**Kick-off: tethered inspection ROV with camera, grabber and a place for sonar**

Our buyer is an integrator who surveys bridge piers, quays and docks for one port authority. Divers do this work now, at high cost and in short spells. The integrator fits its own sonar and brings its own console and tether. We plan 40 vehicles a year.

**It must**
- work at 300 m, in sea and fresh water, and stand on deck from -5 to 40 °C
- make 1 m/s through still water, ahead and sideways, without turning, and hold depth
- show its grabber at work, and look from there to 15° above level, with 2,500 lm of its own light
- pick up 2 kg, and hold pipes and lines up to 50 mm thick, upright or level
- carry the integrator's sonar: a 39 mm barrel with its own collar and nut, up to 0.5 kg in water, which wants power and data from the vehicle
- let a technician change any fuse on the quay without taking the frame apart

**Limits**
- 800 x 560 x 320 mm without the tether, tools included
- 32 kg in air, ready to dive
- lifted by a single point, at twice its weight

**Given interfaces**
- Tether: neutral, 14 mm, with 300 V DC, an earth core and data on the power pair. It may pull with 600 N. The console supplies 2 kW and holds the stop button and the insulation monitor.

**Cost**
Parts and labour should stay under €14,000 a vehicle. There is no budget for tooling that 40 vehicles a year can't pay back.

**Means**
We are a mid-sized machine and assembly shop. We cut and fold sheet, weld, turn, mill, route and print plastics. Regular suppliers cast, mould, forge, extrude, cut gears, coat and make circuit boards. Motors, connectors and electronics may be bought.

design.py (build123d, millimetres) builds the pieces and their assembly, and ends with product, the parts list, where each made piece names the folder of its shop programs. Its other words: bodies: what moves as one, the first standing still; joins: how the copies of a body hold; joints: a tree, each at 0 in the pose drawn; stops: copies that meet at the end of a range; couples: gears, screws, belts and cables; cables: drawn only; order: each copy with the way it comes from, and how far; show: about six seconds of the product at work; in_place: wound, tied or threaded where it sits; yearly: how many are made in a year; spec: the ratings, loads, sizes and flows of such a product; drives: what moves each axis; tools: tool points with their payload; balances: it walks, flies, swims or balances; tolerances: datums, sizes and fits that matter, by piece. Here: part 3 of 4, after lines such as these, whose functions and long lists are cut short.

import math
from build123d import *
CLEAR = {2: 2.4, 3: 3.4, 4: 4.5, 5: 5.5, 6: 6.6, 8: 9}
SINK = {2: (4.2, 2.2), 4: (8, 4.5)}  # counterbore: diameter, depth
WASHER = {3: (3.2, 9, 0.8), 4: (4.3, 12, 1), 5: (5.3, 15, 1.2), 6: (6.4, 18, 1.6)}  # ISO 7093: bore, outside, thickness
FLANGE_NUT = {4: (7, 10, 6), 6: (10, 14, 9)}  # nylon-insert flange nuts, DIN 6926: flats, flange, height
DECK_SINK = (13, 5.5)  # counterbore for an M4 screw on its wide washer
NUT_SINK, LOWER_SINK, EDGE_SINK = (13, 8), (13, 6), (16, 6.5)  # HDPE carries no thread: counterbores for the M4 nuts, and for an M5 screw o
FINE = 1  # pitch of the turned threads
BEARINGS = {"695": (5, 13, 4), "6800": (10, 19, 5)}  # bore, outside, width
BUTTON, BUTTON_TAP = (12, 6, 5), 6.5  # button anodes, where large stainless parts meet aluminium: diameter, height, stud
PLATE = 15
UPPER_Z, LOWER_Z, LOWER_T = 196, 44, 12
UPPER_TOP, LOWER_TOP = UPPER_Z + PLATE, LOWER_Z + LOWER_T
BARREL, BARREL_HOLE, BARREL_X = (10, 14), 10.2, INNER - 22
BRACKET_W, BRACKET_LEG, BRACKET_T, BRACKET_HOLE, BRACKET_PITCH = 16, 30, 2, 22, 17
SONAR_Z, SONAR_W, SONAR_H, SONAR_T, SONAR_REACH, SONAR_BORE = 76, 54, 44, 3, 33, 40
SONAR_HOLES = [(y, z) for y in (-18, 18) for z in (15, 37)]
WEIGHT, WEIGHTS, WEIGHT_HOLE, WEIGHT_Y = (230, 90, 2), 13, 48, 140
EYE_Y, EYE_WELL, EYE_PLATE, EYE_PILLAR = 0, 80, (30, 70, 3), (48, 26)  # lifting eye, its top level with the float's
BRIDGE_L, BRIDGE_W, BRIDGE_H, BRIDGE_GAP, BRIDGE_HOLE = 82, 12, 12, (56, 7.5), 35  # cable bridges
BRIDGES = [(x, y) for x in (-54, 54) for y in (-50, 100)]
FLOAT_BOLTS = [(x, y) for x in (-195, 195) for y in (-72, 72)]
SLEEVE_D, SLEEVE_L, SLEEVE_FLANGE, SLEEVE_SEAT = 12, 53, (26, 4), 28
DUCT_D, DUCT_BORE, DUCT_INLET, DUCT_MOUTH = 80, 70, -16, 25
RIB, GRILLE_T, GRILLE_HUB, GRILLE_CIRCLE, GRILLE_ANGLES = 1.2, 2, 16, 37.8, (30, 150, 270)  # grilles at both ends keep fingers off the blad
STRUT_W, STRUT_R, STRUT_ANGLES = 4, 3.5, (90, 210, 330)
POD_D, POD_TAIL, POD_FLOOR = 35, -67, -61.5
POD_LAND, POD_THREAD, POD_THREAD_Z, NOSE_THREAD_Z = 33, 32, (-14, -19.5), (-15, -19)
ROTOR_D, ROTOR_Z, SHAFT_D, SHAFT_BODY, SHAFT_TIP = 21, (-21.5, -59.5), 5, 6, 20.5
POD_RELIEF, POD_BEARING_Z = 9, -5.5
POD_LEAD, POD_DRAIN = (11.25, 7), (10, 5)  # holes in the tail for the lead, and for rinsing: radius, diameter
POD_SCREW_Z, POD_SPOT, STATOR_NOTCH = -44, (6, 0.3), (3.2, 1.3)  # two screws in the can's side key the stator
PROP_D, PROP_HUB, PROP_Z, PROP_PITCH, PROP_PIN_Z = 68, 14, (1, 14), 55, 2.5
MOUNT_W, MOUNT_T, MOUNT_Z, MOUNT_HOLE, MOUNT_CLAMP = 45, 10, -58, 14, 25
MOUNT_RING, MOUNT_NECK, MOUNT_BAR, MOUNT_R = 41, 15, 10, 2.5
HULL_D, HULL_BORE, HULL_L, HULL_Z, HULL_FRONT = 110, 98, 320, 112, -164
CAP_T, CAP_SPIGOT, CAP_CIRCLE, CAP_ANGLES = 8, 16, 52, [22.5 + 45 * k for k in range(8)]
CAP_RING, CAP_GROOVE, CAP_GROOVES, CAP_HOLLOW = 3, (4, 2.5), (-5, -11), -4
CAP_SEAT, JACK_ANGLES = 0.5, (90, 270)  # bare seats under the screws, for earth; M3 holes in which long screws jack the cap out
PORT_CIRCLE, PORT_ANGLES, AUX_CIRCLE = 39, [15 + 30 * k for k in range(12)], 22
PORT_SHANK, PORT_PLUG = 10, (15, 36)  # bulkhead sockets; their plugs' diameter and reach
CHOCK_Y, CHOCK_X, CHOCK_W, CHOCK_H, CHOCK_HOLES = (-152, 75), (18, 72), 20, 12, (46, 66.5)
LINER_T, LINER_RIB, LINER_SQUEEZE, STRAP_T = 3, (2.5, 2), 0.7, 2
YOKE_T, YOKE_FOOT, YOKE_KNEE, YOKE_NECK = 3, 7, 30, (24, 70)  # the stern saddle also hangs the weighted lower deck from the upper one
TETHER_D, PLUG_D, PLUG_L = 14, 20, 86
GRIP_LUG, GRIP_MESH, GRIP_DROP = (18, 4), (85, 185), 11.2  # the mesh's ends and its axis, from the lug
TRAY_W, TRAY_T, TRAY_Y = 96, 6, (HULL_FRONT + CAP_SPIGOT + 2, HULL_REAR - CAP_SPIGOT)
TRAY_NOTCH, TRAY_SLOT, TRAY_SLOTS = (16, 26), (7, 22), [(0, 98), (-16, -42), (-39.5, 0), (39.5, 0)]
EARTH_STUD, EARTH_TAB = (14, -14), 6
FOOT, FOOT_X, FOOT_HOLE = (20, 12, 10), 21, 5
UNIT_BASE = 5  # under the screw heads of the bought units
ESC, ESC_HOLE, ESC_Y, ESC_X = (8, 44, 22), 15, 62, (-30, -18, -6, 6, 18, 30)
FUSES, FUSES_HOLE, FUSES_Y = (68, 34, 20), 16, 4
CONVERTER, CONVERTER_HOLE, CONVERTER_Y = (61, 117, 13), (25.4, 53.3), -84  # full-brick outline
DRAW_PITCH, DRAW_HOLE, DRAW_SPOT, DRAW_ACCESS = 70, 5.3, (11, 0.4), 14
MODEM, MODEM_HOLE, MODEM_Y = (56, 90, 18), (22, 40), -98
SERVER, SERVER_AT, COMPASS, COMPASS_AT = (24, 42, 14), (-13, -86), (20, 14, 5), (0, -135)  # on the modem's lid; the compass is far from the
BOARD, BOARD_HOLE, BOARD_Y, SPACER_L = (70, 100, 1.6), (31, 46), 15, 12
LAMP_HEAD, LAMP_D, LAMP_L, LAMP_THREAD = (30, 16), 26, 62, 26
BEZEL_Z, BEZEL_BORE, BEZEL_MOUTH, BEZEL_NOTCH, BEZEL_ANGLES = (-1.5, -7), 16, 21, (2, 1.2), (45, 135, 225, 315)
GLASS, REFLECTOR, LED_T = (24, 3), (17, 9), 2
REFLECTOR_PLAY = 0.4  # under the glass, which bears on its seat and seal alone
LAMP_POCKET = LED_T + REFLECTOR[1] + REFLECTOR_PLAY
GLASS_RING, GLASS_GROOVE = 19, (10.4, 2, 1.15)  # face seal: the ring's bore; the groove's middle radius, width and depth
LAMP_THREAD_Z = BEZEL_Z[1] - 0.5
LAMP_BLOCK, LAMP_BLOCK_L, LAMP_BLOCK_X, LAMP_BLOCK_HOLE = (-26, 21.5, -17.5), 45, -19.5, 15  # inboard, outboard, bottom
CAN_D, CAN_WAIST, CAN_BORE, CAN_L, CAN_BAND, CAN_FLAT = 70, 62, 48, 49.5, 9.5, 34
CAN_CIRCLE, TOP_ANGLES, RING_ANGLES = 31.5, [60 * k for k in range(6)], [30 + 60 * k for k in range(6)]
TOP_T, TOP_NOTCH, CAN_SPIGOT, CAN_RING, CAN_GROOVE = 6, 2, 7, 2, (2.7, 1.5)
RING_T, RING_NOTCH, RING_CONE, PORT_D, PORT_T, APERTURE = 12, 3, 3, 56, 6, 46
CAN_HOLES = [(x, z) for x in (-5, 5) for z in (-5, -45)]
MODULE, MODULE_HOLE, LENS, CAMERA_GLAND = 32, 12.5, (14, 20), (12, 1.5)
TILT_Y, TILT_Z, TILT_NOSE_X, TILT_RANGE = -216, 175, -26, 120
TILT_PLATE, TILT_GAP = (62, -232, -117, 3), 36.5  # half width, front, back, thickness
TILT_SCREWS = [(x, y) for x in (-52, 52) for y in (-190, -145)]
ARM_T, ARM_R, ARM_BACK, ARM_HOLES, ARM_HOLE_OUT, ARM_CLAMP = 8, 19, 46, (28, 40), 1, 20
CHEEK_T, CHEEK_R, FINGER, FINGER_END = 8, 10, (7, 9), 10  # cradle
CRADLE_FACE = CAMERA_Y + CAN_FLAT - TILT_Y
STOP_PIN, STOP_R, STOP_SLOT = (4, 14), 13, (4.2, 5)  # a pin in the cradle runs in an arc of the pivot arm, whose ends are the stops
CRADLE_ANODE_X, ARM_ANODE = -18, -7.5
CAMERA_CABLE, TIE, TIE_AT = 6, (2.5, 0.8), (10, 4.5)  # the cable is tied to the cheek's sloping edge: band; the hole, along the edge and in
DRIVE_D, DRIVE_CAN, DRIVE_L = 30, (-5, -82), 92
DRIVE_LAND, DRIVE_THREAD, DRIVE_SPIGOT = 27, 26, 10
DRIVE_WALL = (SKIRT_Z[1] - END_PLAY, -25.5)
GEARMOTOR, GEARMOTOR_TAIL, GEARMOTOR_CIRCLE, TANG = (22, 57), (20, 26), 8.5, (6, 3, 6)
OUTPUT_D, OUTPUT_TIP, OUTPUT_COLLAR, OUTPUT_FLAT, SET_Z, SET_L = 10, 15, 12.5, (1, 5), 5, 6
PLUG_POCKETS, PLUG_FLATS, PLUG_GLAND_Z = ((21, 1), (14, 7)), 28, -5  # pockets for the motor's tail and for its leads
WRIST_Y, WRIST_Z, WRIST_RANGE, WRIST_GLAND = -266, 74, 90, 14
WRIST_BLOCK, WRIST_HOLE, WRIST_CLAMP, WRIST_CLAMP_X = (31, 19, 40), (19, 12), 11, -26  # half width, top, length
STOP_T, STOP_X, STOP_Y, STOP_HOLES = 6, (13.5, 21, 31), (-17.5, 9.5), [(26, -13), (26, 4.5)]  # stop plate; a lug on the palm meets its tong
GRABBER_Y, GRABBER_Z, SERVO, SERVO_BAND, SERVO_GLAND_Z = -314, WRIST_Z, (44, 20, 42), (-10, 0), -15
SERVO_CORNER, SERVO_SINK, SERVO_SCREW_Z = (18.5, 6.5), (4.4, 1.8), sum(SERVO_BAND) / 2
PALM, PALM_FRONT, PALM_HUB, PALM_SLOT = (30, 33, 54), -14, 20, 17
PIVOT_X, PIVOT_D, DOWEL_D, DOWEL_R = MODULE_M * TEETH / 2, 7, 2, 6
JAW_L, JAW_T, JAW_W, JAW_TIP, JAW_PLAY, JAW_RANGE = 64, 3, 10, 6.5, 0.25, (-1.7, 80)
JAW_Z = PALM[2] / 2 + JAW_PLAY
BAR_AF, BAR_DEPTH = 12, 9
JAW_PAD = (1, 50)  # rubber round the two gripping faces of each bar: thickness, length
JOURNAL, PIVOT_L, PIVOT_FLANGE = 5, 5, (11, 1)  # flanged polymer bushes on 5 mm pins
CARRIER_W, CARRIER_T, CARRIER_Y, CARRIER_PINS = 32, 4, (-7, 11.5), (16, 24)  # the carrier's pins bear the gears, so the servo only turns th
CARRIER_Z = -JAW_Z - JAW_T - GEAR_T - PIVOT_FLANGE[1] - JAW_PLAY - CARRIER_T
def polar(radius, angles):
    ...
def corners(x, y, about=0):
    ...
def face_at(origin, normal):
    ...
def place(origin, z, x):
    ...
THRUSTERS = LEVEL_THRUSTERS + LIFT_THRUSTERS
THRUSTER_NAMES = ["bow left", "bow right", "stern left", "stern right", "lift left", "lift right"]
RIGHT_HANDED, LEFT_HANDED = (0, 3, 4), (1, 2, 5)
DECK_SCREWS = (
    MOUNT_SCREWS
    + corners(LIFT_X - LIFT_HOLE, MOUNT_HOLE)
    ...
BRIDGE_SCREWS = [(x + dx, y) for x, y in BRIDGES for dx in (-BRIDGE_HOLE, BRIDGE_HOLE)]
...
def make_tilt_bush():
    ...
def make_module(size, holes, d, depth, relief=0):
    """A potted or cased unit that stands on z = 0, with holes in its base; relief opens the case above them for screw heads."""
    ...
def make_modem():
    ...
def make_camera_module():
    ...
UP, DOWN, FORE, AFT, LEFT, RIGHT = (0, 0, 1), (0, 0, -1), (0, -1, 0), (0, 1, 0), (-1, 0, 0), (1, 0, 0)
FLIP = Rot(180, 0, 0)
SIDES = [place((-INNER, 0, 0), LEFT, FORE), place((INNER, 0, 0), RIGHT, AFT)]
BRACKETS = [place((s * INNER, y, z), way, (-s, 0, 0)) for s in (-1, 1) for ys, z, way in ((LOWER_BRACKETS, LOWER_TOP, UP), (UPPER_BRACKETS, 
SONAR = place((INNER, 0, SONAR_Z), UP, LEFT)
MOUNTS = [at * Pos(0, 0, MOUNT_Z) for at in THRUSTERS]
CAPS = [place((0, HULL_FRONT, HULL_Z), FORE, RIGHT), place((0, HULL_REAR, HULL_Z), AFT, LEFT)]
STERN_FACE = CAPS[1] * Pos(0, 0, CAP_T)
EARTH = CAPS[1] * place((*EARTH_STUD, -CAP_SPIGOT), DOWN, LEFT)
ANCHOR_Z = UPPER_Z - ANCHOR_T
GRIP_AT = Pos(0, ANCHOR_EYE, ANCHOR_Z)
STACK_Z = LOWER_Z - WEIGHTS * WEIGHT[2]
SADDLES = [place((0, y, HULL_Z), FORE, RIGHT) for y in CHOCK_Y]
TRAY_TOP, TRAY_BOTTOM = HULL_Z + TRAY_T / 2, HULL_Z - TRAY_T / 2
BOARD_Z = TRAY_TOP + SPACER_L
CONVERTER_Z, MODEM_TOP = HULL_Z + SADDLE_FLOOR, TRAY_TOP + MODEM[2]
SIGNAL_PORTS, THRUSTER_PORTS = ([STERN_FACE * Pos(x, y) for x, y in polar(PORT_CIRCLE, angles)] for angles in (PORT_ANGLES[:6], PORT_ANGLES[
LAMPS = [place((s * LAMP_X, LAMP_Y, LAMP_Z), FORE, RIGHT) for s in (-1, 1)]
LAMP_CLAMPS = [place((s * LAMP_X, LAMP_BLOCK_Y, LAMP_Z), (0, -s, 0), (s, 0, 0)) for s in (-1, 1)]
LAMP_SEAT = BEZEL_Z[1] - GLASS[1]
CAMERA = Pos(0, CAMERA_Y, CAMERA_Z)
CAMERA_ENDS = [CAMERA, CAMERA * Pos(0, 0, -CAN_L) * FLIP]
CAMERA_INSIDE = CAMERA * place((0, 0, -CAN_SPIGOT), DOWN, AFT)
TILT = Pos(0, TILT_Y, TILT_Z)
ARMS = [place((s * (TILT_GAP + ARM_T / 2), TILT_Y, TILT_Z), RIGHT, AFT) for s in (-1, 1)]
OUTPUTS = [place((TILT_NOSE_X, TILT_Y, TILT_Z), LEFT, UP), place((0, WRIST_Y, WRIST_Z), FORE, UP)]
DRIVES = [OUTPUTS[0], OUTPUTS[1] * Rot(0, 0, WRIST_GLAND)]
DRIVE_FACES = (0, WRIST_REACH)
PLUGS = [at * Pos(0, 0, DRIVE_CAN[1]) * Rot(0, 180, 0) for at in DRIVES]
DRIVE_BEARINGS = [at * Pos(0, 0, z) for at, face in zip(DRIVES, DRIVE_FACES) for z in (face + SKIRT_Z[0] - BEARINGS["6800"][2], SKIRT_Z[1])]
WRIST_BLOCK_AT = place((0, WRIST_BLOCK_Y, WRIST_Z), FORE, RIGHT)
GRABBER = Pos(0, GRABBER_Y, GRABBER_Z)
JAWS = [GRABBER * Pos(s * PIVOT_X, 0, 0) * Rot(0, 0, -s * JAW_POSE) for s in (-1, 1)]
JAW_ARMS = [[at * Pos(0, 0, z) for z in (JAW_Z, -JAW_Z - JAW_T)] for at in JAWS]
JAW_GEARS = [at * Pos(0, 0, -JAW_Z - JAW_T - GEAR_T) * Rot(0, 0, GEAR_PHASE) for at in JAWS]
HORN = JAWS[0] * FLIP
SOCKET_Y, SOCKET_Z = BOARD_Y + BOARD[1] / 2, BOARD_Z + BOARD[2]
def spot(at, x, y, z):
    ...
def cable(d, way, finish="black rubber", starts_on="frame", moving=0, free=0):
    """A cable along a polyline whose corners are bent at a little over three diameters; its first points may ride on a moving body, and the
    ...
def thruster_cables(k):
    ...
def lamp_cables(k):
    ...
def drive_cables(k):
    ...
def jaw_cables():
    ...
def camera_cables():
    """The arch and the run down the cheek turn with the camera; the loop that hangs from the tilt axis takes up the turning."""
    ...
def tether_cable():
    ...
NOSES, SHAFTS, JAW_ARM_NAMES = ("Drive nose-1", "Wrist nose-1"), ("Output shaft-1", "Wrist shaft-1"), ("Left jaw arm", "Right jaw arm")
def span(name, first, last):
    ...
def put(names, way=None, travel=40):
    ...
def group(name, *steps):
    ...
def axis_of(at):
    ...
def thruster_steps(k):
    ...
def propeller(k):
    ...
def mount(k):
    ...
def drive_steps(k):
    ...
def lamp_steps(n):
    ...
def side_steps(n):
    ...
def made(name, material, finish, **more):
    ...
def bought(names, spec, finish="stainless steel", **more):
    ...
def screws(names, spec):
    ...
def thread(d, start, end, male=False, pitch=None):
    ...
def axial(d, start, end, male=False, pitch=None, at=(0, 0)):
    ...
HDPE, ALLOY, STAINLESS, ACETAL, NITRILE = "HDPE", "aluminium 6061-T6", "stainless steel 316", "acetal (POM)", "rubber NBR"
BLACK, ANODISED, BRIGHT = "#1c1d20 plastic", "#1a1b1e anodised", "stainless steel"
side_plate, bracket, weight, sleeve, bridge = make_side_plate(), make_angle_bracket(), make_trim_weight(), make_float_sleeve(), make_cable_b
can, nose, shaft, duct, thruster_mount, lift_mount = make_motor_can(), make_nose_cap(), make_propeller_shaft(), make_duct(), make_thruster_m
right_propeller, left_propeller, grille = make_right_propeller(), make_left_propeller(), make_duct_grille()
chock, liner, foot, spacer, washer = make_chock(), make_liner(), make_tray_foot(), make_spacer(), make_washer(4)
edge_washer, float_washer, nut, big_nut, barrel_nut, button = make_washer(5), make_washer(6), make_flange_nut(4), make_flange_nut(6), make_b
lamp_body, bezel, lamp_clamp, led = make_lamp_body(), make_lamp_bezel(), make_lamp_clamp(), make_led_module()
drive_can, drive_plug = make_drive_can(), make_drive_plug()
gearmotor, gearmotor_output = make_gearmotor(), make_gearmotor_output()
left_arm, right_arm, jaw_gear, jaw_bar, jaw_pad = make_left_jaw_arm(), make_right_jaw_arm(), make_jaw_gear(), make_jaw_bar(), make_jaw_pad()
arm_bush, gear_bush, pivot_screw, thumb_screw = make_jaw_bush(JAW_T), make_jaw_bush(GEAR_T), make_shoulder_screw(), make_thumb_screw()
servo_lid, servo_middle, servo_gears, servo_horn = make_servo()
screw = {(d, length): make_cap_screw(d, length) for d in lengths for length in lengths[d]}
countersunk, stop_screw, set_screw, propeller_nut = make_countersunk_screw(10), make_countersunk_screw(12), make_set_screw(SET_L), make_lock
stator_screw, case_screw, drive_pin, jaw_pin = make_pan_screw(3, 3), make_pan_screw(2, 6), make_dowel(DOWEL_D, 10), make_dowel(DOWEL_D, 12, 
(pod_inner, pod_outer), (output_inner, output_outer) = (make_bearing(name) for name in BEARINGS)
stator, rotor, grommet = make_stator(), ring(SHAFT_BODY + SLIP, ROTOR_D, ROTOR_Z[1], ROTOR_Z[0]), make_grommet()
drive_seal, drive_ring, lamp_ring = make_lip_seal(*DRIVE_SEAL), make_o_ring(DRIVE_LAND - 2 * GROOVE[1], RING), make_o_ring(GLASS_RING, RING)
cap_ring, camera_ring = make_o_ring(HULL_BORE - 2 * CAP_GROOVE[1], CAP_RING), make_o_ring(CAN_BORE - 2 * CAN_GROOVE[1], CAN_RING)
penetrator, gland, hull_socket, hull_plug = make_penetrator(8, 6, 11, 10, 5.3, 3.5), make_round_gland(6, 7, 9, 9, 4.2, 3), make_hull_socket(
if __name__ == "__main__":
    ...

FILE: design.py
    port_plug, anode = make_penetrator(10, 10, 14, 8), hex_fitting(12, 4, [(0, -6), (2, -6, 0.4), (2, 0), (6, 0), (6, 14, 2), (0, 14)])
    glass = turned([(0, 0), (GLASS[0] / 2, 0), (GLASS[0] / 2, GLASS[1]), (0, GLASS[1])])
    reflector = turned([(4, -REFLECTOR[1]), (REFLECTOR[0] / 2, -REFLECTOR[1]), (REFLECTOR[0] / 2, 0), (BEZEL_BORE / 2, 0)])
    esc = make_module(ESC, [(0, -ESC_HOLE), (0, ESC_HOLE)], 3, 6)
    assembly = Compound(children=[
        *[at * side_plate for at in SIDES],  # Side plate
        Pos(0, 0, UPPER_Z) * make_upper_deck(),  # Upper deck-1
        Pos(0, 0, LOWER_Z) * make_lower_deck(),  # Lower deck-1
        Pos(0, 0, UPPER_TOP) * make_float(),  # Float-1
        *[Pos(x, y, UPPER_TOP) * sleeve for x, y in FLOAT_BOLTS],  # Float sleeve
        *[Pos(x, y, UPPER_TOP + SLEEVE_L) * float_washer for x, y in FLOAT_BOLTS],  # Float washer
        *[Pos(x, y, UPPER_TOP + SLEEVE_L + WASHER[6][2]) * screw[6, 80] for x, y in FLOAT_BOLTS],  # Float bolt
        *[Pos(x, y, UPPER_Z) * FLIP * big_nut for x, y in FLOAT_BOLTS],  # Float nut
        *[at * Pos(y, z, PLATE - EDGE_SINK[1]) * edge_washer for at in SIDES for y, z in SIDE_SINKS],  # Edge washer
        *[at * Pos(y, z, PLATE - EDGE_SINK[1] + WASHER[5][2]) * screw[5, 40] for at in SIDES for y, z in SIDE_SINKS],  # Edge screw, thread lock
        *[Pos(x, y, UPPER_Z + PLATE / 2) * barrel_nut for x, y in BARRELS],  # Barrel nut
        *[at * bracket for at in BRACKETS],  # Angle bracket
        *[at * face_at((BRACKET_T, 0, BRACKET_HOLE), RIGHT) * screw[4, 16] for at in BRACKETS],  # Bracket side screw
        *[at * Pos(BRACKET_HOLE, 0, BRACKET_T) * screw[4, 16] for at in BRACKETS],  # Bracket deck screw
        *[at * face_at((NUT_SINK[1] - PLATE, 0, BRACKET_HOLE), LEFT) * nut for at in BRACKETS],  # Side nut
        *[Pos(x, y, UPPER_TOP - NUT_SINK[1]) * nut for x, y in UPPER_NUTS],  # Upper nut
        *[Pos(x, y, LOWER_Z + LOWER_SINK[1]) * FLIP * nut for x, y in LOWER_NUTS],  # Lower nut

        SONAR * make_sonar_bracket(),  # Sonar bracket-1
        *[SONAR * face_at((SONAR_T, y, z), RIGHT) * screw[4, 16] for y, z in SONAR_HOLES],  # Sonar bracket screw
        *[SONAR * face_at((NUT_SINK[1] - PLATE, y, z), LEFT) * nut for y, z in SONAR_HOLES],  # Sonar bracket nut
        *[Pos(0, WEIGHT_Y, LOWER_Z - n * WEIGHT[2]) * weight for n in range(1, WEIGHTS + 1)],  # Trim weight
        *[Pos(x, y, STACK_Z) * FLIP * screw[6, 50] for x, y in WEIGHT_SCREWS],  # Weight screw
        *[Pos(x, y, LOWER_TOP) * big_nut for x, y in WEIGHT_SCREWS],  # Weight nut
        Pos(0, EYE_Y, UPPER_TOP) * make_eye_pillar(),  # Eye pillar-1
        Pos(0, EYE_Y, UPPER_TOP + EYE_PILLAR[1]) * make_eye_bolt(),  # Lifting eye-1
        Pos(0, EYE_Y, UPPER_Z - EYE_PLATE[2]) * make_eye_plate(),  # Eye plate-1
        Pos(0, EYE_Y, UPPER_Z - EYE_PLATE[2]) * FLIP * make_lock_nut(8, 13, 6.8, 9.2),  # Eye nut-1
        *[place((x, y + BRIDGE_W / 2, UPPER_Z), FORE, RIGHT) * bridge for x, y in BRIDGES],  # Cable bridge
        *[Pos(x, y, UPPER_TOP - DECK_SINK[1]) * washer for x, y in DECK_SINKS],  # Deck washer
        *[Pos(x, y, UPPER_TOP - DECK_SINK[1] + WASHER[4][2]) * screw[4, 20] for x, y in BRIDGE_SCREWS],  # Bridge screw
        *[Pos(x, y, UPPER_TOP - DECK_SINK[1] + WASHER[4][2]) * screw[4, 20] for x, y in DECK_SCREWS],  # Deck screw, thread lock
        *[at * can for at in THRUSTERS],  # Motor can
        *[at * nose for at in THRUSTERS],  # Nose cap
        *[at * duct for at in THRUSTERS],  # Duct
        *[at * Pos(0, 0, DUCT_MOUTH) * grille for at in THRUSTERS],  # Duct grille
        *[at * Pos(x, y, DUCT_MOUTH + GRILLE_T) * screw[2, 5] for at in THRUSTERS for x, y in polar(GRILLE_CIRCLE, GRILLE_ANGLES)],  # Grille screw, thread lock
        *[at * shaft for at in THRUSTERS],  # Propeller shaft
        *[THRUSTERS[k] * right_propeller for k in RIGHT_HANDED],  # Right propeller
        *[THRUSTERS[k] * left_propeller for k in LEFT_HANDED],  # Left propeller
        *[at * stator for at in THRUSTERS],  # Thruster stator
        *[at * rotor for at in THRUSTERS],  # Thruster rotor
        *[at * Pos(0, 0, POD_BEARING_Z - BEARINGS["695"][2]) * pod_inner for at in THRUSTERS],  # Nose bearing inner
        *[at * Pos(0, 0, POD_BEARING_Z - BEARINGS["695"][2]) * pod_outer for at in THRUSTERS],  # Nose bearing outer
        *[at * Pos(0, 0, POD_FLOOR - BEARINGS["695"][2]) * pod_inner for at in THRUSTERS],  # Tail bearing inner
        *[at * Pos(0, 0, POD_FLOOR - BEARINGS["695"][2]) * pod_outer for at in THRUSTERS],  # Tail bearing outer
        *[at * seat * Pos(0, 0, -POD_SPOT[1]) * stator_screw for at in THRUSTERS for seat in POD_SCREWS],  # Stator screw, thread lock
        *[at * face_at((-5, 0, PROP_PIN_Z), RIGHT) * drive_pin for at in THRUSTERS],  # Drive pin
        *[at * Pos(0, 0, PROP_Z[1]) * propeller_nut for at in THRUSTERS],  # Propeller nut
        *[at * Pos(0, POD_LEAD[0]) * grommet for at in THRUSTERS],  # Lead grommet
        *[at * thruster_mount for at in MOUNTS[:4]],  # Thruster mount
        *[at * lift_mount for at in MOUNTS[4:]],  # Lift mount
        *[at * face_at((MOUNT_NECK / 2, MOUNT_CLAMP, MOUNT_T / 2), RIGHT) * screw[4, 16] for at in MOUNTS],  # Mount clamp screw, thread lock
        place((0, HULL_FRONT, HULL_Z), AFT, LEFT) * make_main_tube(),  # Main tube-1
        CAPS[0] * make_front_cap(),  # Front cap-1
        CAPS[1] * make_rear_cap(),  # Rear cap-1
        *[at * Pos(0, 0, z) * cap_ring for at in CAPS for z in CAP_GROOVES],  # Cap O-ring
        *[at * Pos(x, y, CAP_T - CAP_SEAT) * screw[3, 16] for at in CAPS for x, y in polar(CAP_CIRCLE, CAP_ANGLES)],  # Cap screw
        *[at * hull_socket for at in SIGNAL_PORTS],  # Signal socket
        *[at * hull_plug for at in SIGNAL_PORTS],  # Signal plug
        *[at * hull_socket for at in THRUSTER_PORTS],  # Thruster socket
        *[at * hull_plug for at in THRUSTER_PORTS],  # Thruster plug
        STERN_FACE * Pos(0, AUX_CIRCLE) * port_plug,  # Depth sensor-1
        STERN_FACE * Pos(0, -AUX_CIRCLE) * port_plug,  # Vent plug-1
        *[STERN_FACE * Pos(x, y) * anode for x, y in ANODES],  # Anode
        STERN_FACE * hex_fitting(21, 8, [(0, -14), (8, -14, 0.8), (8, 0), (7, 8), (7, 22, 0.7), (0, 22)]),  # Tether socket-1
        STERN_FACE * turned([(7, 10), (PLUG_D / 2, 10, 0.5), (PLUG_D / 2, 66), (8, PLUG_L), (0, PLUG_L), (0, 23), (7, 23)]),  # Tether plug-1
        EARTH * make_ring_terminal(),  # Earth terminal-1
        EARTH * Pos(0, 0, 0.8) * screw[3, 8],  # Earth screw-1
        Pos(0, 0, ANCHOR_Z) * make_tether_anchor(),  # Tether anchor-1
        GRIP_AT * make_tether_grip(),  # Tether grip-1
        GRIP_AT * Pos(0, 0, -GRIP_LUG[1]) * FLIP * screw[8, 10],  # Grip screw, thread lock-1
        *[place((0, y, LOWER_TOP), (0, -s, 0), (s, 0, 0)) * chock for y in CHOCK_Y for s in (-1, 1)],  # Chock
        *[Pos(x, y, LOWER_TOP + CHOCK_H) * screw[4, 25] for x, y in CHOCK_SCREWS],  # Chock screw
        *[at * liner for at in SADDLES],  # Saddle liner
        SADDLES[0] * make_strap(),  # Strap-1
        *[Pos(x, y, LOWER_TOP + CHOCK_H + STRAP_T) * screw[4, 30] for x, y in STRAP_SCREWS[:2]],  # Strap screw
        SADDLES[1] * make_yoke(),  # Yoke-1
        *[Pos(x, y, LOWER_TOP + CHOCK_H + YOKE_FOOT) * screw[4, 35] for x, y in STRAP_SCREWS[2:]],  # Yoke screw
        Pos(0, 0, TRAY_BOTTOM) * make_tray(),  # Tray-1
        *[place((s * FOOT_X, TRAY_Y[1] - FOOT[1] / 2, TRAY_TOP + FOOT[2] / 2), UP, (s, 0, 0)) * foot for s in (-1, 1)],  # Tray foot
        *[face_at((x, TRAY_Y[1] - FOOT[1], HULL_Z + z), FORE) * screw[4, 20] for x, z in FOOT_STUDS],  # Foot screw
        *[Pos(x, y, TRAY_BOTTOM) * FLIP * screw[4, 12] for x, y in FOOT_SCREWS],  # Tray screw
        place((0, CONVERTER_Y, HULL_Z), FORE, RIGHT) * make_heat_saddle(),  # Heat saddle-1
        *[Pos(x, y, TRAY_TOP) * screw[4, 16] for x, y in SADDLE_SCREWS],  # Saddle screw
        *[Pos(x, y, HULL_Z - HULL_D / 2 + DRAW_SPOT[1]) * FLIP * screw[5, 16] for x, y in DRAW_SCREWS],  # Draw screw
        *[Pos(x, ESC_Y, TRAY_BOTTOM) * FLIP * esc for x in ESC_X],  # Motor controller
        *[Pos(x, y, TRAY_TOP) * screw[3, 10] for x, y in ESC_SCREWS],  # Controller screw
        Pos(0, FUSES_Y, TRAY_BOTTOM) * FLIP * make_module(FUSES, [(-FUSES_HOLE, 0), (FUSES_HOLE, 0)], CLEAR[3], UNIT_BASE, 6.5),  # Fuse block-1
        *[Pos(x, y, TRAY_BOTTOM - UNIT_BASE) * FLIP * screw[3, 10] for x, y in FUSES_SCREWS],  # Fuse block screw
        Pos(0, CONVERTER_Y, CONVERTER_Z) * make_module(CONVERTER, corners(*CONVERTER_HOLE), CLEAR[3], UNIT_BASE, 6.5),  # Converter-1
        *[Pos(x, y, CONVERTER_Z + UNIT_BASE) * screw[3, 10] for x, y in CONVERTER_SCREWS],  # Converter screw
        Pos(0, MODEM_Y, TRAY_TOP) * make_modem(),  # Tether modem-1
        *[Pos(x, y, TRAY_TOP + UNIT_BASE) * screw[3, 10] for x, y in MODEM_SCREWS],  # Modem screw
        Pos(*SERVER_AT, MODEM_TOP + SERVER[2] / 2) * Box(*SERVER),  # Serial server-1
        Pos(*COMPASS_AT, MODEM_TOP + COMPASS[2] / 2) * Box(*COMPASS),  # Compass-1
        *[Pos(x, y, TRAY_TOP) * spacer for x, y in BOARD_SCREWS],  # Board spacer
        Pos(0, BOARD_Y, BOARD_Z) * make_control_board(),  # Control board-1
        *[Pos(x, y, SOCKET_Z) * screw[3, 8] for x, y in BOARD_SCREWS],  # Board screw
        Pos(0, TRAY_Y[1] - 1, HULL_Z - 43) * Box(8, 2, 7),  # Leak probe-1
        *[at * lamp_body for at in LAMPS],  # Lamp body
        *[at * bezel for at in LAMPS],  # Lamp bezel
        *[at * Pos(0, 0, LAMP_SEAT) * glass for at in LAMPS],  # Lamp glass
        *[at * Pos(0, 0, LAMP_SEAT - GLASS_GROOVE[2] / 2) * lamp_ring for at in LAMPS],  # Lamp O-ring
        *[at * Pos(0, 0, LAMP_SEAT - REFLECTOR_PLAY) * reflector for at in LAMPS],  # Reflector
        *[at * Pos(0, 0, LAMP_SEAT - LAMP_POCKET) * led for at in LAMPS],  # LED module
        *[at * Pos(0, 0, -LAMP_L) * FLIP * penetrator for at in LAMPS],  # Lamp penetrator
        *[at * lamp_clamp for at in LAMP_CLAMPS],  # Lamp clamp
        *[at * face_at((LAMP_BLOCK_X, LAMP_BLOCK[2] + SINK[4][1], 0), FORE) * screw[4, 25] for at in LAMP_CLAMPS],  # Lamp clamp screw
        CAMERA * make_camera_shell(),  # Camera shell-1
        CAMERA * make_camera_cap(),  # Camera cap-1
        CAMERA_ENDS[1] * make_camera_window(),  # Camera window-1
        CAMERA_ENDS[1] * make_window_ring(),  # Window ring-1
        *[at * Pos(0, 0, -CAN_SPIGOT / 2) * camera_ring for at in CAMERA_ENDS],  # Camera O-ring
        *[CAMERA * Pos(x, y, TOP_T - TOP_NOTCH) * screw[3, 10] for x, y in polar(CAN_CIRCLE, TOP_ANGLES)],  # Camera cap screw
        *[CAMERA_ENDS[1] * Pos(x, y, RING_T - RING_NOTCH) * screw[3, 16] for x, y in polar(CAN_CIRCLE, RING_ANGLES)],  # Window ring screw
        CAMERA * Pos(0, 0, TOP_T) * make_round_gland(CAMERA_GLAND[0], TOP_T + CAN_SPIGOT, 17, 12, CAMERA_CABLE + 0.3, 4.5),  # Camera gland-1
        *[CAMERA_INSIDE * Pos(x, y) * spacer for x, y in MODULE_SCREWS],  # Camera spacer
        CAMERA_INSIDE * Pos(0, 0, SPACER_L) * make_camera_module(),  # Camera module-1
        *[CAMERA_INSIDE * Pos(x, y, SPACER_L + BOARD[2]) * screw[3, 8] for x, y in MODULE_SCREWS],  # Camera module screw
        TILT * make_cradle(),  # Cradle-1
        *[CAMERA * face_at((x, CAN_FLAT + FINGER[0], z), AFT) * screw[3, 12] for x, z in CAN_HOLES],  # Cradle screw
        TILT * face_at((TILT_NOSE_X - 1, -STOP_R, 0), LEFT) * make_dowel(*STOP_PIN),  # Stop pin-1
        TILT * CHEEK_SLOPE * Pos(0, 0, TIE_AT[0]) * make_cable_tie(),  # Cable tie-1
        TILT * face_at((CRADLE_ANODE_X, CRADLE_FACE + FINGER[0], FINGER_LEVELS[1]), AFT) * button,  # Button anode-1
        ARMS[1] * face_at((ARM_BACK, ARM_ANODE, 0), RIGHT) * button,  # Button anode-2
        GRABBER * Pos(0, CARRIER_SCREWS[0][1], PALM[2] / 2) * button,  # Button anode-3
        Pos(0, 0, UPPER_Z - TILT_PLATE[3]) * make_tilt_plate(),  # Tilt plate-1
        *[Pos(x, y, UPPER_Z - TILT_PLATE[3]) * FLIP * screw[4, 16] for x, y in TILT_SCREWS],  # Tilt plate screw
        ARMS[0] * make_pivot_arm(),  # Pivot arm-1
        ARMS[0] * make_tilt_bush(),  # Tilt bush-1
        ARMS[1] * make_drive_arm(),  # Drive arm-1
        ARMS[1] * face_at((ARM_CLAMP, -ARM_R, 0), FORE) * screw[4, 35],  # Arm clamp screw-1
        *[Pos(x, y, UPPER_Z) * countersunk for x, y in ARM_SCREWS],  # Arm screw
        *[at * drive_can for at in DRIVES],  # Drive can
        DRIVES[0] * make_drive_nose(),  # Drive nose-1
        DRIVES[1] * make_wrist_nose(),  # Wrist nose-1
        *[at * drive_plug for at in PLUGS],  # Drive plug
        OUTPUTS[0] * make_output_shaft(),  # Output shaft-1
        OUTPUTS[1] * make_wrist_shaft(),  # Wrist shaft-1
        *[at * gearmotor for at in DRIVES],  # Gearmotor
        *[at * gearmotor_output for at in OUTPUTS],  # Gearmotor output
        *[at * Pos(x, y, DRIVE_WALL[0] - SINK[2][1]) * screw[2, 5] for at in DRIVES for x, y in polar(GEARMOTOR_CIRCLE, STRUT_ANGLES)],  # Gearmotor screw, thread lock
        *[at * output_inner for at in DRIVE_BEARINGS],  # Output bearing inner
        *[at * output_outer for at in DRIVE_BEARINGS],  # Output bearing outer
        *[at * Pos(0, 0, face) * drive_seal for at, face in zip(DRIVES, DRIVE_FACES)],  # Drive seal
        *[at * Pos(0, 0, z) * drive_ring for at in DRIVES for z in (DRIVE_CAN[0] - 2.2, DRIVE_CAN[1] + 2.2)],  # Drive O-ring
        *[at * face_at((0, PLUG_FLATS / 2, -PLUG_GLAND_Z), AFT) * gland for at in PLUGS],  # Drive gland
        *[at * face_at((0, OUTPUT_D / 2 - OUTPUT_FLAT[0] + SET_L, face + SET_Z), AFT) * set_screw for at, face in zip(OUTPUTS, DRIVE_FACES)],  # Set screw, thread lock
        WRIST_BLOCK_AT * make_wrist_clamp(),  # Wrist clamp-1
        *[Pos(x, y, LOWER_Z) * FLIP * washer for x, y in WRIST_SCREWS],  # Wrist washer
        *[Pos(x, y, LOWER_Z - WASHER[4][2]) * FLIP * screw[4, 20] for x, y in WRIST_SCREWS],  # Wrist base screw
        *[WRIST_BLOCK_AT * face_at((WRIST_CLAMP_X, WRIST_BLOCK[1] / 2, z), AFT) * screw[3, 16] for z in (-WRIST_CLAMP, WRIST_CLAMP)],  # Wrist clamp screw
        WRIST_BLOCK_AT * Pos(0, 0, WRIST_BLOCK[2] / 2) * make_stop_plate(),  # Stop plate-1
        *[WRIST_BLOCK_AT * Pos(x, y, WRIST_BLOCK[2] / 2 + STOP_T) * stop_screw for x, y in STOP_HOLES],  # Stop screw, thread lock
        GRABBER * make_palm(),  # Palm-1
        GRABBER * servo_gears,  # Servo gear case-1
        GRABBER * servo_middle,  # Servo motor case-1
        GRABBER * servo_lid,  # Servo lid-1
        HORN * servo_horn,  # Servo horn-1
        *[GRABBER * at * Pos(0, 0, -SERVO_SINK[1]) * case_screw for at in SERVO_CORNERS],  # Servo case screw
        GRABBER * face_at((SERVO[0] / 2, 0, SERVO_GLAND_Z), RIGHT) * gland,  # Servo gland-1
        GRABBER * face_at((0, PALM_FRONT, SERVO_SCREW_Z), FORE) * make_washer(3),  # Servo washer-1
        GRABBER * face_at((0, PALM_FRONT - WASHER[3][2], SERVO_SCREW_Z), FORE) * screw[3, 10],  # Servo screw, thread lock-1
        *[at * left_arm for at in JAW_ARMS[0]],  # Left jaw arm
        *[at * right_arm for at in JAW_ARMS[1]],  # Right jaw arm
        *[at * jaw_gear for at in JAW_GEARS],  # Jaw gear
        *[at * FLIP * Pos(0, y, JAW_Z + start) * jaw_pin for at, start in zip(JAWS, (-3.5, 0.2)) for y in (-DOWEL_R, DOWEL_R)],  # Jaw pin
        *[at * Pos(0, 0, JAW_Z) * arm_bush for at in JAWS],  # Arm bush
        *[at * Pos(0, 0, PALM[2] / 2) * pivot_screw for at in JAWS],  # Pivot screw, thread lock
        *[at * FLIP * Pos(0, 0, JAW_Z + JAW_T) * gear_bush for at in JAWS],  # Gear bush
        GRABBER * make_gear_carrier(),  # Gear carrier-1
        JAWS[0] * Pos(0, 0, CARRIER_Z) * make_dowel(JOURNAL, CARRIER_PINS[0]),  # Short gear pin-1
        JAWS[1] * Pos(0, 0, CARRIER_Z) * make_dowel(JOURNAL, CARRIER_PINS[1]),  # Long gear pin-1
        *[GRABBER * Pos(x, y, CARRIER_Z) * FLIP * screw[4, 25] for x, y in CARRIER_SCREWS],  # Carrier screw, thread lock
        *[at * Pos(0, -JAW_L, 0) * Rot(0, 0, 30) * jaw_bar for at in JAWS],  # Jaw bar
        *[at * Pos(0, -JAW_L, 0) * Rot(0, 0, turn) * jaw_pad for at, turn in zip(JAWS, (0, 120))],  # Jaw pad
        *[at * Pos(0, -JAW_L, JAW_Z + JAW_T) * thumb_screw for at in JAWS],  # Thumb screw
        *[at * Pos(0, -JAW_L, -JAW_Z - JAW_T) * FLIP * countersunk for at in JAWS],  # Bar screw, thread lock
    ])

SERVO_NAME = "underwater servo 24 V 6 N m with metal gears and potentiometer, 44 x 20 x 42"
GEARMOTOR_NAME = "DC gear motor 22 mm, 24 V 6 W, 690:1, with magnetic encoder"
MOTOR_NAME = "frameless brushless motor 30 x 42, 24 V 290 W, sensorless, potted for flooded running"
SHAFT_PARTS = ("Propeller shaft", "Thruster rotor", "Nose bearing inner", "Tail bearing inner", "Drive pin", "Propeller nut")
JAW_PARTS = ("Jaw gear", "Gear bush", "Arm bush", "Jaw bar", "Jaw pad", "Thumb screw", "Bar screw, thread lock")
NOSE_THREAD = axial(DRIVE_THREAD, DRIVE_CAN[0] - 5.7, DRIVE_CAN[0] - DRIVE_SPIGOT - 0.5, True, FINE)
SOCKET_THREADS = [axial(10, 0, -PORT_SHANK, True), axial(12, 6, 14, True, FINE)]
CASE_THREADS = [thread(2, spot(at, 0, 0, -SERVO_SINK[1]), spot(at, 0, 0, -SERVO_SINK[1] - 7)) for at in SERVO_CORNERS]

product = {
    "name": "Underwater inspection ROV with tilt camera and grabber",
    "yearly": 40,
    "pieces": {
        **made("Side plate", HDPE, BLACK), **made("Upper deck", HDPE, BLACK), **made("Lower deck", HDPE, BLACK),
        **made("Float", "foam", "#eaa400 paint"),  # closed-cell PVC of 0.3 g/cm3, 70 bar: 14 litres, 4.4 kg with sealer and paint
        **made("Float sleeve", ACETAL, BLACK), **made("Cable bridge", ACETAL, BLACK), **made("Chock", ACETAL, BLACK), **made("Eye pillar", ACETAL, BLACK),
        **made("Angle bracket", STAINLESS, BRIGHT), **made("Sonar bracket", STAINLESS, BRIGHT), **made("Trim weight", STAINLESS, BRIGHT),
        **made("Eye plate", STAINLESS, BRIGHT), **made("Tilt plate", STAINLESS, BRIGHT), **made("Tether anchor", STAINLESS, BRIGHT),
        **made("Motor can", ALLOY, ANODISED, threads=[axial(POD_THREAD, *POD_THREAD_Z, pitch=FINE)]),
        **made("Nose cap", ALLOY, ANODISED, threads=[axial(POD_THREAD, *NOSE_THREAD_Z, True, FINE)]),
        **made("Duct", ALLOY, ANODISED), **made("Duct grille", "aluminium 5052-H32", ANODISED), **made("Propeller shaft", STAINLESS, BRIGHT, threads=[axial(4, PROP_Z[1], SHAFT_TIP, True)]),
        **made("Right propeller", "PA12", BLACK), **made("Left propeller", "PA12", BLACK),
        **made("Thruster mount", ALLOY, ANODISED), **made("Lift mount", ALLOY, ANODISED),
        **made("Main tube", ALLOY, ANODISED), **made("Front cap", ALLOY, ANODISED), **made("Rear cap", ALLOY, ANODISED),
        **made("Strap", "aluminium 5052-H32", ANODISED), **made("Yoke", ALLOY, ANODISED), **made("Tray", ALLOY, "aluminium"), **made("Tray foot", ALLOY, "aluminium"),
        **made("Heat saddle", ALLOY, "aluminium"), **made("Control board", "FR4", "green plastic"),
        **made("Lamp body", ALLOY, ANODISED, threads=[axial(LAMP_THREAD, 0, LAMP_THREAD_Z, pitch=FINE)]),
        **made("Lamp bezel", ACETAL, BLACK, threads=[axial(LAMP_THREAD, *BEZEL_Z, True, FINE)]), **made("Lamp clamp", ALLOY, ANODISED),
        **made("Camera shell", STAINLESS, BRIGHT), **made("Camera cap", STAINLESS, BRIGHT), **made("Window ring", STAINLESS, BRIGHT),
        **made("Camera window", "acrylic", "clear"), **made("Cradle", ALLOY, ANODISED), **made("Pivot arm", ALLOY, ANODISED), **made("Drive arm", ALLOY, ANODISED),
        **made("Drive can", ALLOY, ANODISED, threads=[axial(DRIVE_THREAD, z + way * 5, z + way * (DRIVE_SPIGOT + 1), pitch=FINE) for z, way in zip(DRIVE_CAN, (-1, 1))]),
        **made("Drive nose", ALLOY, ANODISED, threads=[NOSE_THREAD]), **made("Wrist nose", ALLOY, ANODISED, threads=[NOSE_THREAD]),
        **made("Drive plug", ALLOY, ANODISED, threads=[axial(DRIVE_THREAD, -5.7, -DRIVE_SPIGOT - 0.5, True, FINE)]),
        **made("Output shaft", STAINLESS, BRIGHT), **made("Wrist shaft", STAINLESS, BRIGHT), **made("Wrist clamp", ALLOY, ANODISED), **made("Stop plate", ALLOY, ANODISED),
        **made("Palm", ALLOY, ANODISED), **made("Gear carrier", ALLOY, ANODISED), **made("Left jaw arm", ALLOY, ANODISED), **made("Right jaw arm", ALLOY, ANODISED),
        **made("Jaw gear", "stainless steel 17-4PH", "blackened steel"), **made("Jaw bar", ALLOY, ANODISED),  # the gears run in the sea, so they are aged to H1025 and no harder
        **screws("Gearmotor screw, thread lock; Grille screw, thread lock", "ISO4762 M2x5"),
        **screws("Board screw; Camera module screw; Earth screw", "ISO4762 M3x8"),
        **screws("Controller screw; Fuse block screw; Converter screw; Modem screw; Camera cap screw; Servo screw, thread lock", "ISO4762 M3x10"),
        **screws("Cradle screw", "ISO4762 M3x12"), **screws("Cap screw; Window ring screw; Wrist clamp screw", "ISO4762 M3x16"), **screws("Tray screw", "ISO4762 M4x12"),
        **screws("Bracket side screw; Bracket deck screw; Sonar bracket screw; Tilt plate screw; Saddle screw; Mount clamp screw, thread lock", "ISO4762 M4x16"),
        **screws("Deck screw, thread lock; Bridge screw; Foot screw; Wrist base screw", "ISO4762 M4x20"),

        **screws("Chock screw; Lamp clamp screw; Carrier screw, thread lock", "ISO4762 M4x25"), **screws("Strap screw", "ISO4762 M4x30"), **screws("Yoke screw; Arm clamp screw", "ISO4762 M4x35"),
        **screws("Edge screw, thread lock", "ISO4762 M5x40"), **screws("Weight screw", "ISO4762 M6x50"), **screws("Float bolt", "ISO4762 M6x80"), **screws("Grip screw, thread lock", "ISO4762 M8x10"),
        **screws("Arm screw; Bar screw, thread lock", "ISO10642 M3x10"), **screws("Stop screw, thread lock", "ISO10642 M3x12"), **screws("Set screw, thread lock", "ISO4026 M4x6"),
        **screws("Servo case screw", "ISO7045 M2x6"), **screws("Stator screw, thread lock", "ISO7045 M3x3"), **screws("Propeller nut", "ISO10511 M4"), **screws("Eye nut", "ISO7040 M8"),
        **screws("Drive pin", "ISO2338 2x10"), **screws("Stop pin", "ISO2338 4x14"), **screws("Short gear pin", "ISO2338 5x16"), **screws("Long gear pin", "ISO2338 5x24"), **screws("Jaw pin", "spring pin ISO 8752, 2 x 12"),
        **bought("Side nut; Upper nut; Lower nut; Sonar bracket nut", "nylon-insert flange nut DIN 6926, M4", material=STAINLESS, threads=[axial(4, 0, FLANGE_NUT[4][2])]),
        **bought("Float nut; Weight nut", "nylon-insert flange nut DIN 6926, M6", material=STAINLESS, threads=[axial(6, 0, FLANGE_NUT[6][2])]),
        **bought("Barrel nut", "barrel nut M5, 10 x 14", material=STAINLESS, threads=[thread(5, (-BARREL[0] / 2, 0, 0), (BARREL[0] / 2, 0, 0))]),
        **bought("Draw screw", "sealing socket screw M5 x 16 with an O-ring under its head", material=STAINLESS, threads=[axial(5, 0, -16, True)]),
        **bought("Pivot screw, thread lock", "low-head shoulder screw 5 x 5, M4", material=STAINLESS, threads=[axial(4, 0, -4, True)]),
        **screws("Servo washer", "wide washer ISO 7093 for M3"), **screws("Deck washer; Wrist washer", "wide washer ISO 7093 for M4"),
        **screws("Edge washer", "wide washer ISO 7093 for M5"), **screws("Float washer", "wide washer ISO 7093 for M6"),
        **bought("Thumb screw", "knurled thumb screw M3 x 10, high type, with a nylon locking patch", material=STAINLESS, threads=[axial(3, 0, -10, True)]),
        **bought("Lifting eye", "eye bolt M8 x 55", material=STAINLESS, threads=[axial(8, 0, -55, True)]),
        **bought("Board spacer; Camera spacer", "hexagon spacer M3 x 12, male and female", "brass", material="brass C360", threads=[axial(3, 0, -5, True), axial(3, SPACER_L, SPACER_L - 8)]),
        **bought("Nose bearing inner; Nose bearing outer; Tail bearing inner; Tail bearing outer", "zirconia ceramic ball bearing 695, 5 x 13 x 4, water-lubricated", "white plastic", grams=1),
        **bought("Output bearing inner; Output bearing outer", "BEARING 6800"), **bought("Tilt bush", "flanged polymer plain bush 10 x 12 x 9", "grey plastic", material=ACETAL),
        **bought("Arm bush", "flanged polymer plain bush 5 x 7 x 4", "grey plastic", material=ACETAL), **bought("Gear bush", "flanged polymer plain bush 5 x 7 x 11", "grey plastic", material=ACETAL),
        **bought("Drive seal", "rotary pressure shaft seal 10 x 16 x 4, 50 bar, PTFE-faced lip in a rubber-covered case", "black rubber", material=NITRILE),
        **bought("Lead grommet", "rubber cable sleeve 5.5 x 7", "black rubber", material=NITRILE), **bought("Drive O-ring", "ORING 24.5x1.5", "black rubber", material=NITRILE),
        **bought("Lamp O-ring", "ORING 19x1.5", "black rubber", material=NITRILE), **bought("Cap O-ring", "ORING 93x3", "black rubber", material=NITRILE),
        **bought("Camera O-ring", "ORING 45x2", "black rubber", material=NITRILE), **bought("Saddle liner", "ribbed EPDM strip 20 x 3, self-adhesive", "black rubber", material="rubber EPDM"),
        **bought("Jaw pad", "nitrile rubber strip 14 x 1", "black rubber", material=NITRILE), **bought("Cable tie", "cable tie 2.5 x 100", BLACK, material="PA6"),
        **bought("Lamp penetrator", "potted cable penetrator M8 with face O-ring", ANODISED, material=ALLOY, threads=[axial(8, 0, -6, True)]),
        **bought("Thruster socket", "subsea bulkhead connector M10 with face O-ring, 3 poles, 20 A", ANODISED, material=ALLOY, threads=SOCKET_THREADS),
        **bought("Signal socket", "subsea bulkhead connector M10 with face O-ring, 6 poles, 5 A", ANODISED, material=ALLOY, threads=SOCKET_THREADS),
        **bought("Thruster plug", "keyed subsea cable plug with locking sleeve, 3 poles, 20 A", ANODISED, grams=10, threads=[axial(12, 6, 15, pitch=FINE)]),
        **bought("Signal plug", "keyed subsea cable plug with locking sleeve, 6 poles, 5 A", ANODISED, grams=10, threads=[axial(12, 6, 15, pitch=FINE)]),
        **bought("Tether grip", "closed-mesh cable grip with lug, for 14 mm cable, 2 kN", grams=70),
        **bought("Drive gland; Servo gland", "subsea cable gland M6 with face O-ring", material=STAINLESS, threads=[axial(6, 0, -7, True)]),
        **bought("Camera gland", "subsea cable gland M12 with face O-ring", material=STAINLESS, threads=[axial(CAMERA_GLAND[0], 0, -TOP_T - CAN_SPIGOT, True, CAMERA_GLAND[1])]),
        **bought("Depth sensor", "depth and temperature sensor 30 bar, M10, I2C", "red paint", material=ALLOY, threads=[axial(10, 0, -10, True)]),
        **bought("Vent plug", "vent and vacuum test plug M10", ANODISED, material=ALLOY, threads=[axial(10, 0, -10, True)]),
        **bought("Earth terminal", "crimp ring terminal M3, toothed, upright", "tin", material="copper"),
        **bought("Anode", "zinc anode with M4 stud", "zinc", material="zinc", threads=[axial(4, 0, -6, True)]),
        **bought("Button anode", "zinc button anode 12 x 6 with M4 stud", "zinc", material="zinc", threads=[axial(4, 0, -BUTTON[2], True)]),
        **bought("Tether socket", "subsea bulkhead connector M16, 4 poles, 600 V 10 A", material=STAINLESS, threads=[axial(16, 0, -14, True), axial(14, 10, 22, True, FINE)]),
        **bought("Tether plug", "metal-shell subsea cable plug with locking sleeve and strain member, 4 poles, 600 V 10 A", material=STAINLESS, grams=120, threads=[axial(14, 10, 23, pitch=FINE)]),
        **bought("Thruster stator", MOTOR_NAME, BLACK, grams=90), **bought("Thruster rotor", MOTOR_NAME, "steel", grams=90),
        **bought("Gearmotor", GEARMOTOR_NAME, "steel", grams=100, threads=[axial(2, DRIVE_WALL[1], DRIVE_WALL[1] - 4, at=p) for p in polar(GEARMOTOR_CIRCLE, STRUT_ANGLES)]),
        **bought("Gearmotor output", GEARMOTOR_NAME, "steel", grams=3),
        **bought("Servo lid", SERVO_NAME, ANODISED, grams=30, threads=CASE_THREADS[:4]),
        **bought("Servo motor case", SERVO_NAME, "#0a86c4 paint", grams=22, threads=[thread(3, (0, -SERVO[1] / 2, SERVO_SCREW_Z), (0, 6 - SERVO[1] / 2, SERVO_SCREW_Z))]),
        **bought("Servo gear case", SERVO_NAME, ANODISED, grams=38, threads=[thread(6, (SERVO[0] / 2, 0, SERVO_GLAND_Z), (SERVO[0] / 2 - 8, 0, SERVO_GLAND_Z)), *CASE_THREADS[4:]]),
        **bought("Servo horn", SERVO_NAME, grams=6),
        **bought("Motor controller", "reversing brushless speed controller 24 V 30 A", "blue paint", grams=20, threads=[axial(3, 0, 6, at=(0, y)) for y in (-ESC_HOLE, ESC_HOLE)]),
        **bought("Fuse block", "fuse and signal distribution block, 6 x 15 A and 1 x 5 A, 32 V", BLACK, grams=70),
        **bought("Converter", "isolated DC-DC converter 300 V to 24 V, 2 kW, full brick", "aluminium", grams=260),
        **bought("Tether modem", "power-line tether modem with Ethernet switch, inlet filter and 10 A fuse", "aluminium", grams=130),
        **bought("Serial server", "embedded Ethernet to RS-485 serial server, 24 V 1 W", BLACK, grams=15),
        **bought("Compass", "three-axis compass module, I2C, 3.3 V", "blue plastic", grams=2), **bought("Leak probe", "leak probe, self-adhesive", "blue plastic", grams=1),
        **bought("Camera module", "1080p network camera module with M12 lens, 24 V 2 W", BLACK, grams=25),
        **bought("LED module", "LED module 24 V 15 W 1500 lm with driver", "#f2e96b plastic", grams=3),
        **bought("Reflector", "LED reflector 17 x 9", "chrome", material="PC"), **bought("Lamp glass", "toughened glass disc 24 x 3", "clear", material="glass"),
    },
    "bodies": {
        "frame": [],
        **{f"{name} rotor": [f"{part}-{k + 1}" for part in SHAFT_PARTS] + [propeller(k)] for k, name in enumerate(THRUSTER_NAMES)},
        "camera": [
            "Camera shell-1", "Camera cap-1", "Camera window-1", "Window ring-1", "Camera gland-1", "Camera module-1", "Cradle-1", "Output shaft-1", "Gearmotor output-1", "Set screw, thread lock-1",
            *span("Camera O-ring", 1, 2), *span("Camera cap screw", 1, 6), *span("Window ring screw", 1, 6), *span("Camera spacer", 1, 2), *span("Camera module screw", 1, 2),
            *span("Cradle screw", 1, 4), *span("Output bearing inner", 1, 2), "Stop pin-1", "Cable tie-1", "Button anode-1",
        ],
        "wrist": [
            "Palm-1", "Servo gear case-1", "Servo motor case-1", "Servo lid-1", "Servo gland-1", "Servo washer-1", "Servo screw, thread lock-1", "Wrist shaft-1", "Gearmotor output-2", "Set screw, thread lock-2",
            *span("Output bearing inner", 3, 4), *span("Servo case screw", 1, 8), *span("Pivot screw, thread lock", 1, 2),
            "Gear carrier-1", "Short gear pin-1", "Long gear pin-1", *span("Carrier screw, thread lock", 1, 2), "Button anode-3",
        ],
        "left jaw": ["Servo horn-1", *[f"{part}-1" for part in JAW_PARTS], *span("Left jaw arm", 1, 2), *span("Jaw pin", 1, 2)],
        "right jaw": [*[f"{part}-2" for part in JAW_PARTS], *span("Right jaw arm", 1, 2), *span("Jaw pin", 3, 4)],
    },
    "joins": [  # glue is retaining compound on stators, rotors and nose bearings, and thermal adhesive under the LEDs
        *[[f"{a}-{n}", f"{b}-{n}", how] for n in range(1, 7) for a, b, how in (
            ("Thruster stator", "Motor can", "glue"), ("Thruster rotor", "Propeller shaft", "glue"), ("Lead grommet", "Motor can", "press"), ("Drive pin", "Propeller shaft", "press"),
            ("Nose bearing outer", "Nose cap", "glue"), ("Nose bearing inner", "Propeller shaft", "press"), ("Tail bearing inner", "Propeller shaft", "press"),
        )],
        *[[mount(k), f"Motor can-{k + 1}", "clamp"] for k in range(6)],
        *[[f"{a}-{n}", f"{b}-{n}", how] for n in (1, 2) for a, b, how in (("Lamp clamp", "Lamp body", "clamp"), ("Gear bush", "Jaw gear", "press"), ("LED module", "Lamp body", "glue"), ("Jaw pad", "Jaw bar", "glue"))],
        ["Saddle liner-1", "Strap-1", "glue"], ["Saddle liner-2", "Yoke-1", "glue"],
        *[[f"Output bearing inner-{b}", SHAFTS[b > 2], "press"] for b in range(1, 5)],
        *[[f"Drive seal-{k + 1}", NOSES[k], "press"] for k in (0, 1)], *[[f"Arm bush-{k + 1}", f"{JAW_ARM_NAMES[k]}-1", "press"] for k in (0, 1)],
        *[[pin, part, "press"] for n in (1, 2) for pin in span("Jaw pin", 2 * n - 1, 2 * n) for part in (f"{JAW_ARM_NAMES[n - 1]}-2", f"Jaw gear-{n}")],
        *[[pin, "Servo horn-1", "press"] for pin in span("Jaw pin", 1, 2)], ["Short gear pin-1", "Gear carrier-1", "press"], ["Long gear pin-1", "Gear carrier-1", "press"],
        ["Drive arm-1", "Drive can-1", "clamp"], ["Wrist clamp-1", "Drive can-2", "clamp"], ["Stop pin-1", "Cradle-1", "press"], ["Cable tie-1", "Cradle-1", "tie"],
        ["Tilt bush-1", "Pivot arm-1", "press"], ["Leak probe-1", "Rear cap-1", "glue"], ["Serial server-1", "Tether modem-1", "glue"], ["Compass-1", "Tether modem-1", "glue"],
    ],
    "joints": [
        *[{"name": f"{name} thruster", "type": "hinge", "on": "frame", "moves": f"{name} rotor", "at": list(at.position), "axis": list(axis_of(at))} for name, at in zip(THRUSTER_NAMES, THRUSTERS)],
        {"name": "camera tilt", "type": "hinge", "on": "frame", "moves": "camera", "at": [TILT_NOSE_X, TILT_Y, TILT_Z], "axis": LEFT, "range": [0, TILT_RANGE]},
        {"name": "wrist roll", "type": "hinge", "on": "frame", "moves": "wrist", "at": [0, WRIST_Y, WRIST_Z], "axis": FORE, "range": [-WRIST_RANGE, WRIST_RANGE]},
        {"name": "jaw", "type": "hinge", "on": "wrist", "moves": "left jaw", "at": [-PIVOT_X, GRABBER_Y, GRABBER_Z], "axis": DOWN, "range": JAW_RANGE},
        {"name": "geared jaw", "type": "hinge", "on": "wrist", "moves": "right jaw", "at": [PIVOT_X, GRABBER_Y, GRABBER_Z], "axis": UP, "range": JAW_RANGE},
    ],
    # At every start the controller runs tilt and wrist to their first stops at a third of the torque, and zeroes the encoders there.
    "stops": [
        *[{"joint": "camera tilt", "at": at, "between": ["Stop pin-1", "Pivot arm-1"]} for at in (0, TILT_RANGE)],
        *[{"joint": "wrist roll", "at": at, "between": ["Palm-1", "Stop plate-1"]} for at in (-WRIST_RANGE, WRIST_RANGE)],
    ],
    "couples": [{"follows": "geared jaw", "drive": "jaw", "ratio": 1, "between": ["Jaw gear-2", "Jaw gear-1"]}],
    "drives": [
        # 290 W into the motor give 0.36 N m at 5,600 rpm (14 kPa in the air gap, with the sea flowing through it), 210 W at the shaft, and 64 N from the ducted 68 mm propeller
        # in open water, about 55 N behind the mount; the grilles take an estimated three tenths of both. The peak lasts only for the tenth of a second of a reversal, at low speed, when the controller draws less than its rated current.
        *[{"joint": f"{name} thruster", "by": [f"Thruster stator-{n}", f"Thruster rotor-{n}"], "rated": 0.36, "peak": 0.6, "speed": 33600} for n, name in enumerate(THRUSTER_NAMES, 1)],
        *[{"joint": name, "by": [f"Gearmotor-{n}", f"Gearmotor output-{n}"], "rated": 2, "peak": 3, "speed": 60} for n, name in ((1, "camera tilt"), (2, "wrist roll"))],
        # The two jaws share the servo's torque, so the gears carry half of it: each bar presses with 31 N, and with 47 N at stall.
        {"joint": "jaw", "by": ["Servo gear case-1", "Servo horn-1"], "rated": 4, "peak": 6, "speed": 90},
    ],
    "tools": [{"on": "Jaw bar-1", "at": list(spot(JAWS[0], BAR_AF / 2 + JAW_PAD[0], -JAW_L, 0)), "payload_kg": 2}],
    "balances": True,  # it swims
    # Rails and their loads. The stop button and the insulation monitor stand in the surface console and open its 300 V contactor, which cuts every drive.
    #   300 V, 6.5 A: console -> tether -> socket -> modem's inlet filter and fuse -> converter. The tether's earth core ends on a screw of its own in the rear cap;
    #     the tube and the front cap are earthed through their screws, whose threads and head seats are masked from the anodising. All outside the housing runs on the isolated 24 V.
    #   24 V, 5 A: fuse block -> control board -> two bridges (gearmotors, limited to 0.27 A, which is 3 N m), and branches with a fuse each:
    #     lamps (1 A; 0.65 A each), jaw servo (2 A; 1 A, 2 A at stall), modem with serial server and camera (1 A; 0.3 A).
    #   3.3 V, 1 A: regulator on the control board -> microcontroller, motion sensor, compass, depth sensor, leak probe, and through a 0.25 A fuse the encoders (in the gearmotors' cables).
    #   Orders: console -> tether -> modem -> Ethernet -> serial server -> RS-485 -> control board, whose throttle signals reach the motor controllers through the fuse block.
    #     The camera takes Ethernet and 24 V from the modem.
    "cables": [
        *[line for k in range(6) for line in thruster_cables(k)], *lamp_cables(0), *lamp_cables(1), *drive_cables(0), *drive_cables(1), *jaw_cables(), *camera_cables(), tether_cable(),
        cable(5, [spot(STERN_FACE, 0, 0, -14), (0, 132, HULL_Z), (0, 114, TRAY_TOP + 6), (0, MODEM_Y + MODEM[1] / 2, TRAY_TOP + 6)], "orange plastic"),
        cable(1.5, [spot(STERN_FACE, 3, -3.5, -14), spot(STERN_FACE, 3, -3.5, -41), spot(EARTH, 0, -EARTH_TAB, 17), spot(EARTH, 0, -EARTH_TAB, 7)], "green and yellow plastic"),
        *[cable(2.5, [(x, MODEM_Y + MODEM[1] / 2, TRAY_TOP + 9), (x, TRAY_SLOTS[1][1], TRAY_TOP + 9), (x, TRAY_SLOTS[1][1], CONVERTER_Z + CONVERTER[2])], colour)
          for x, colour in ((TRAY_SLOTS[1][0] - 1.5, "brown plastic"), (TRAY_SLOTS[1][0] + 1.5, "white plastic"))],
        *[cable(7, [(x, CONVERTER_Y + CONVERTER[1] / 2, CONVERTER_Z + 9), (x, FUSES_Y - FUSES[1] / 2, CONVERTER_Z + 9)], colour) for x, colour in ((-8, "red plastic"), (8, "black plastic"))],
        *[cable(5, [(x, FUSES_Y + FUSES[1] / 2, TRAY_BOTTOM - 10), (x, ESC_Y - ESC[1] / 2, TRAY_BOTTOM - 10)], "red plastic") for x in ESC_X],
        *[cable(d, [(s * FUSES[0] / 2, y, TRAY_BOTTOM - 9), (s * 41, y, TRAY_BOTTOM - 9), (s * 41, y, SOCKET_Z + 1), (s * (BOARD[0] / 2 - deep), y, SOCKET_Z + 1)], f"{colour} plastic")
          for d, s, y, deep, colour in ((2, -1, 2, 9, "red"), (2, -1, -2, 9, "black"), (1, 1, 0, 1, "grey"))],  # the board's supply, and the flat throttle cable
        cable(2, [(0, BOARD_Y - BOARD[1] / 2 + 1, SOCKET_Z + 1), (0, MODEM_Y + MODEM[1] / 2, SOCKET_Z + 1)], "grey plastic"),
        cable(2, [(-3, BOARD_Y - BOARD[1] / 2 + 1, SOCKET_Z + 1), (-3, -43, SOCKET_Z + 1), (SERVER_AT[0], -52, MODEM_TOP + 7), (SERVER_AT[0], SERVER_AT[1] + SERVER[1] / 2, MODEM_TOP + 7)], "grey plastic"),
        cable(3, [(SERVER_AT[0], SERVER_AT[1] - SERVER[1] / 2, MODEM_TOP + 6), (SERVER_AT[0], -121, MODEM_TOP + 6), (10, -121, MODEM_TOP + 6), (10, MODEM_Y - 10, MODEM_TOP + 6)], "blue plastic"),
        cable(1.5, [(17, BOARD_Y - BOARD[1] / 2 + 1, SOCKET_Z + 1), (17, -42, SOCKET_Z + 1), (22, -49, MODEM_TOP + 3), (22, COMPASS_AT[1], MODEM_TOP + 3), (COMPASS[0] / 2, COMPASS_AT[1], MODEM_TOP + 3)], "grey plastic"),
        cable(2, [spot(STERN_FACE, 0, AUX_CIRCLE, -10), (0, 125, HULL_Z + AUX_CIRCLE), (20, 100, 143), (41, 70, SOCKET_Z + 1), (41, 35, SOCKET_Z + 1), (BOARD[0] / 2 - 1, 35, SOCKET_Z + 1)], "grey plastic"),
        cable(1.5, [(0, TRAY_Y[1] - 2, HULL_Z - 43), (0, 98, HULL_Z - 43), (0, 98, TRAY_TOP + 2), (-41, 70, SOCKET_Z + 1), (-41, 35, SOCKET_Z + 1), (1 - BOARD[0] / 2, 35, SOCKET_Z + 1)], "blue plastic"),
    ],
    "order": [
        *[step for k in range(6) for step in thruster_steps(k)], *drive_steps(0), *drive_steps(1), lamp_steps(1), lamp_steps(2), side_steps(1), side_steps(2),
        group("camera cap", put("Camera cap-1"), put("Camera O-ring-1", DOWN, 10), put("Camera gland-1", UP, 18), put(span("Camera spacer", 1, 2), DOWN, 10), put("Camera module-1", DOWN, 10), put(span("Camera module screw", 1, 2), DOWN, 25)),
        group("camera window", put("Camera window-1"), put("Camera O-ring-2", UP, 10)),
        group("cradle", put("Cradle-1"), put("Stop pin-1", LEFT, 15)),
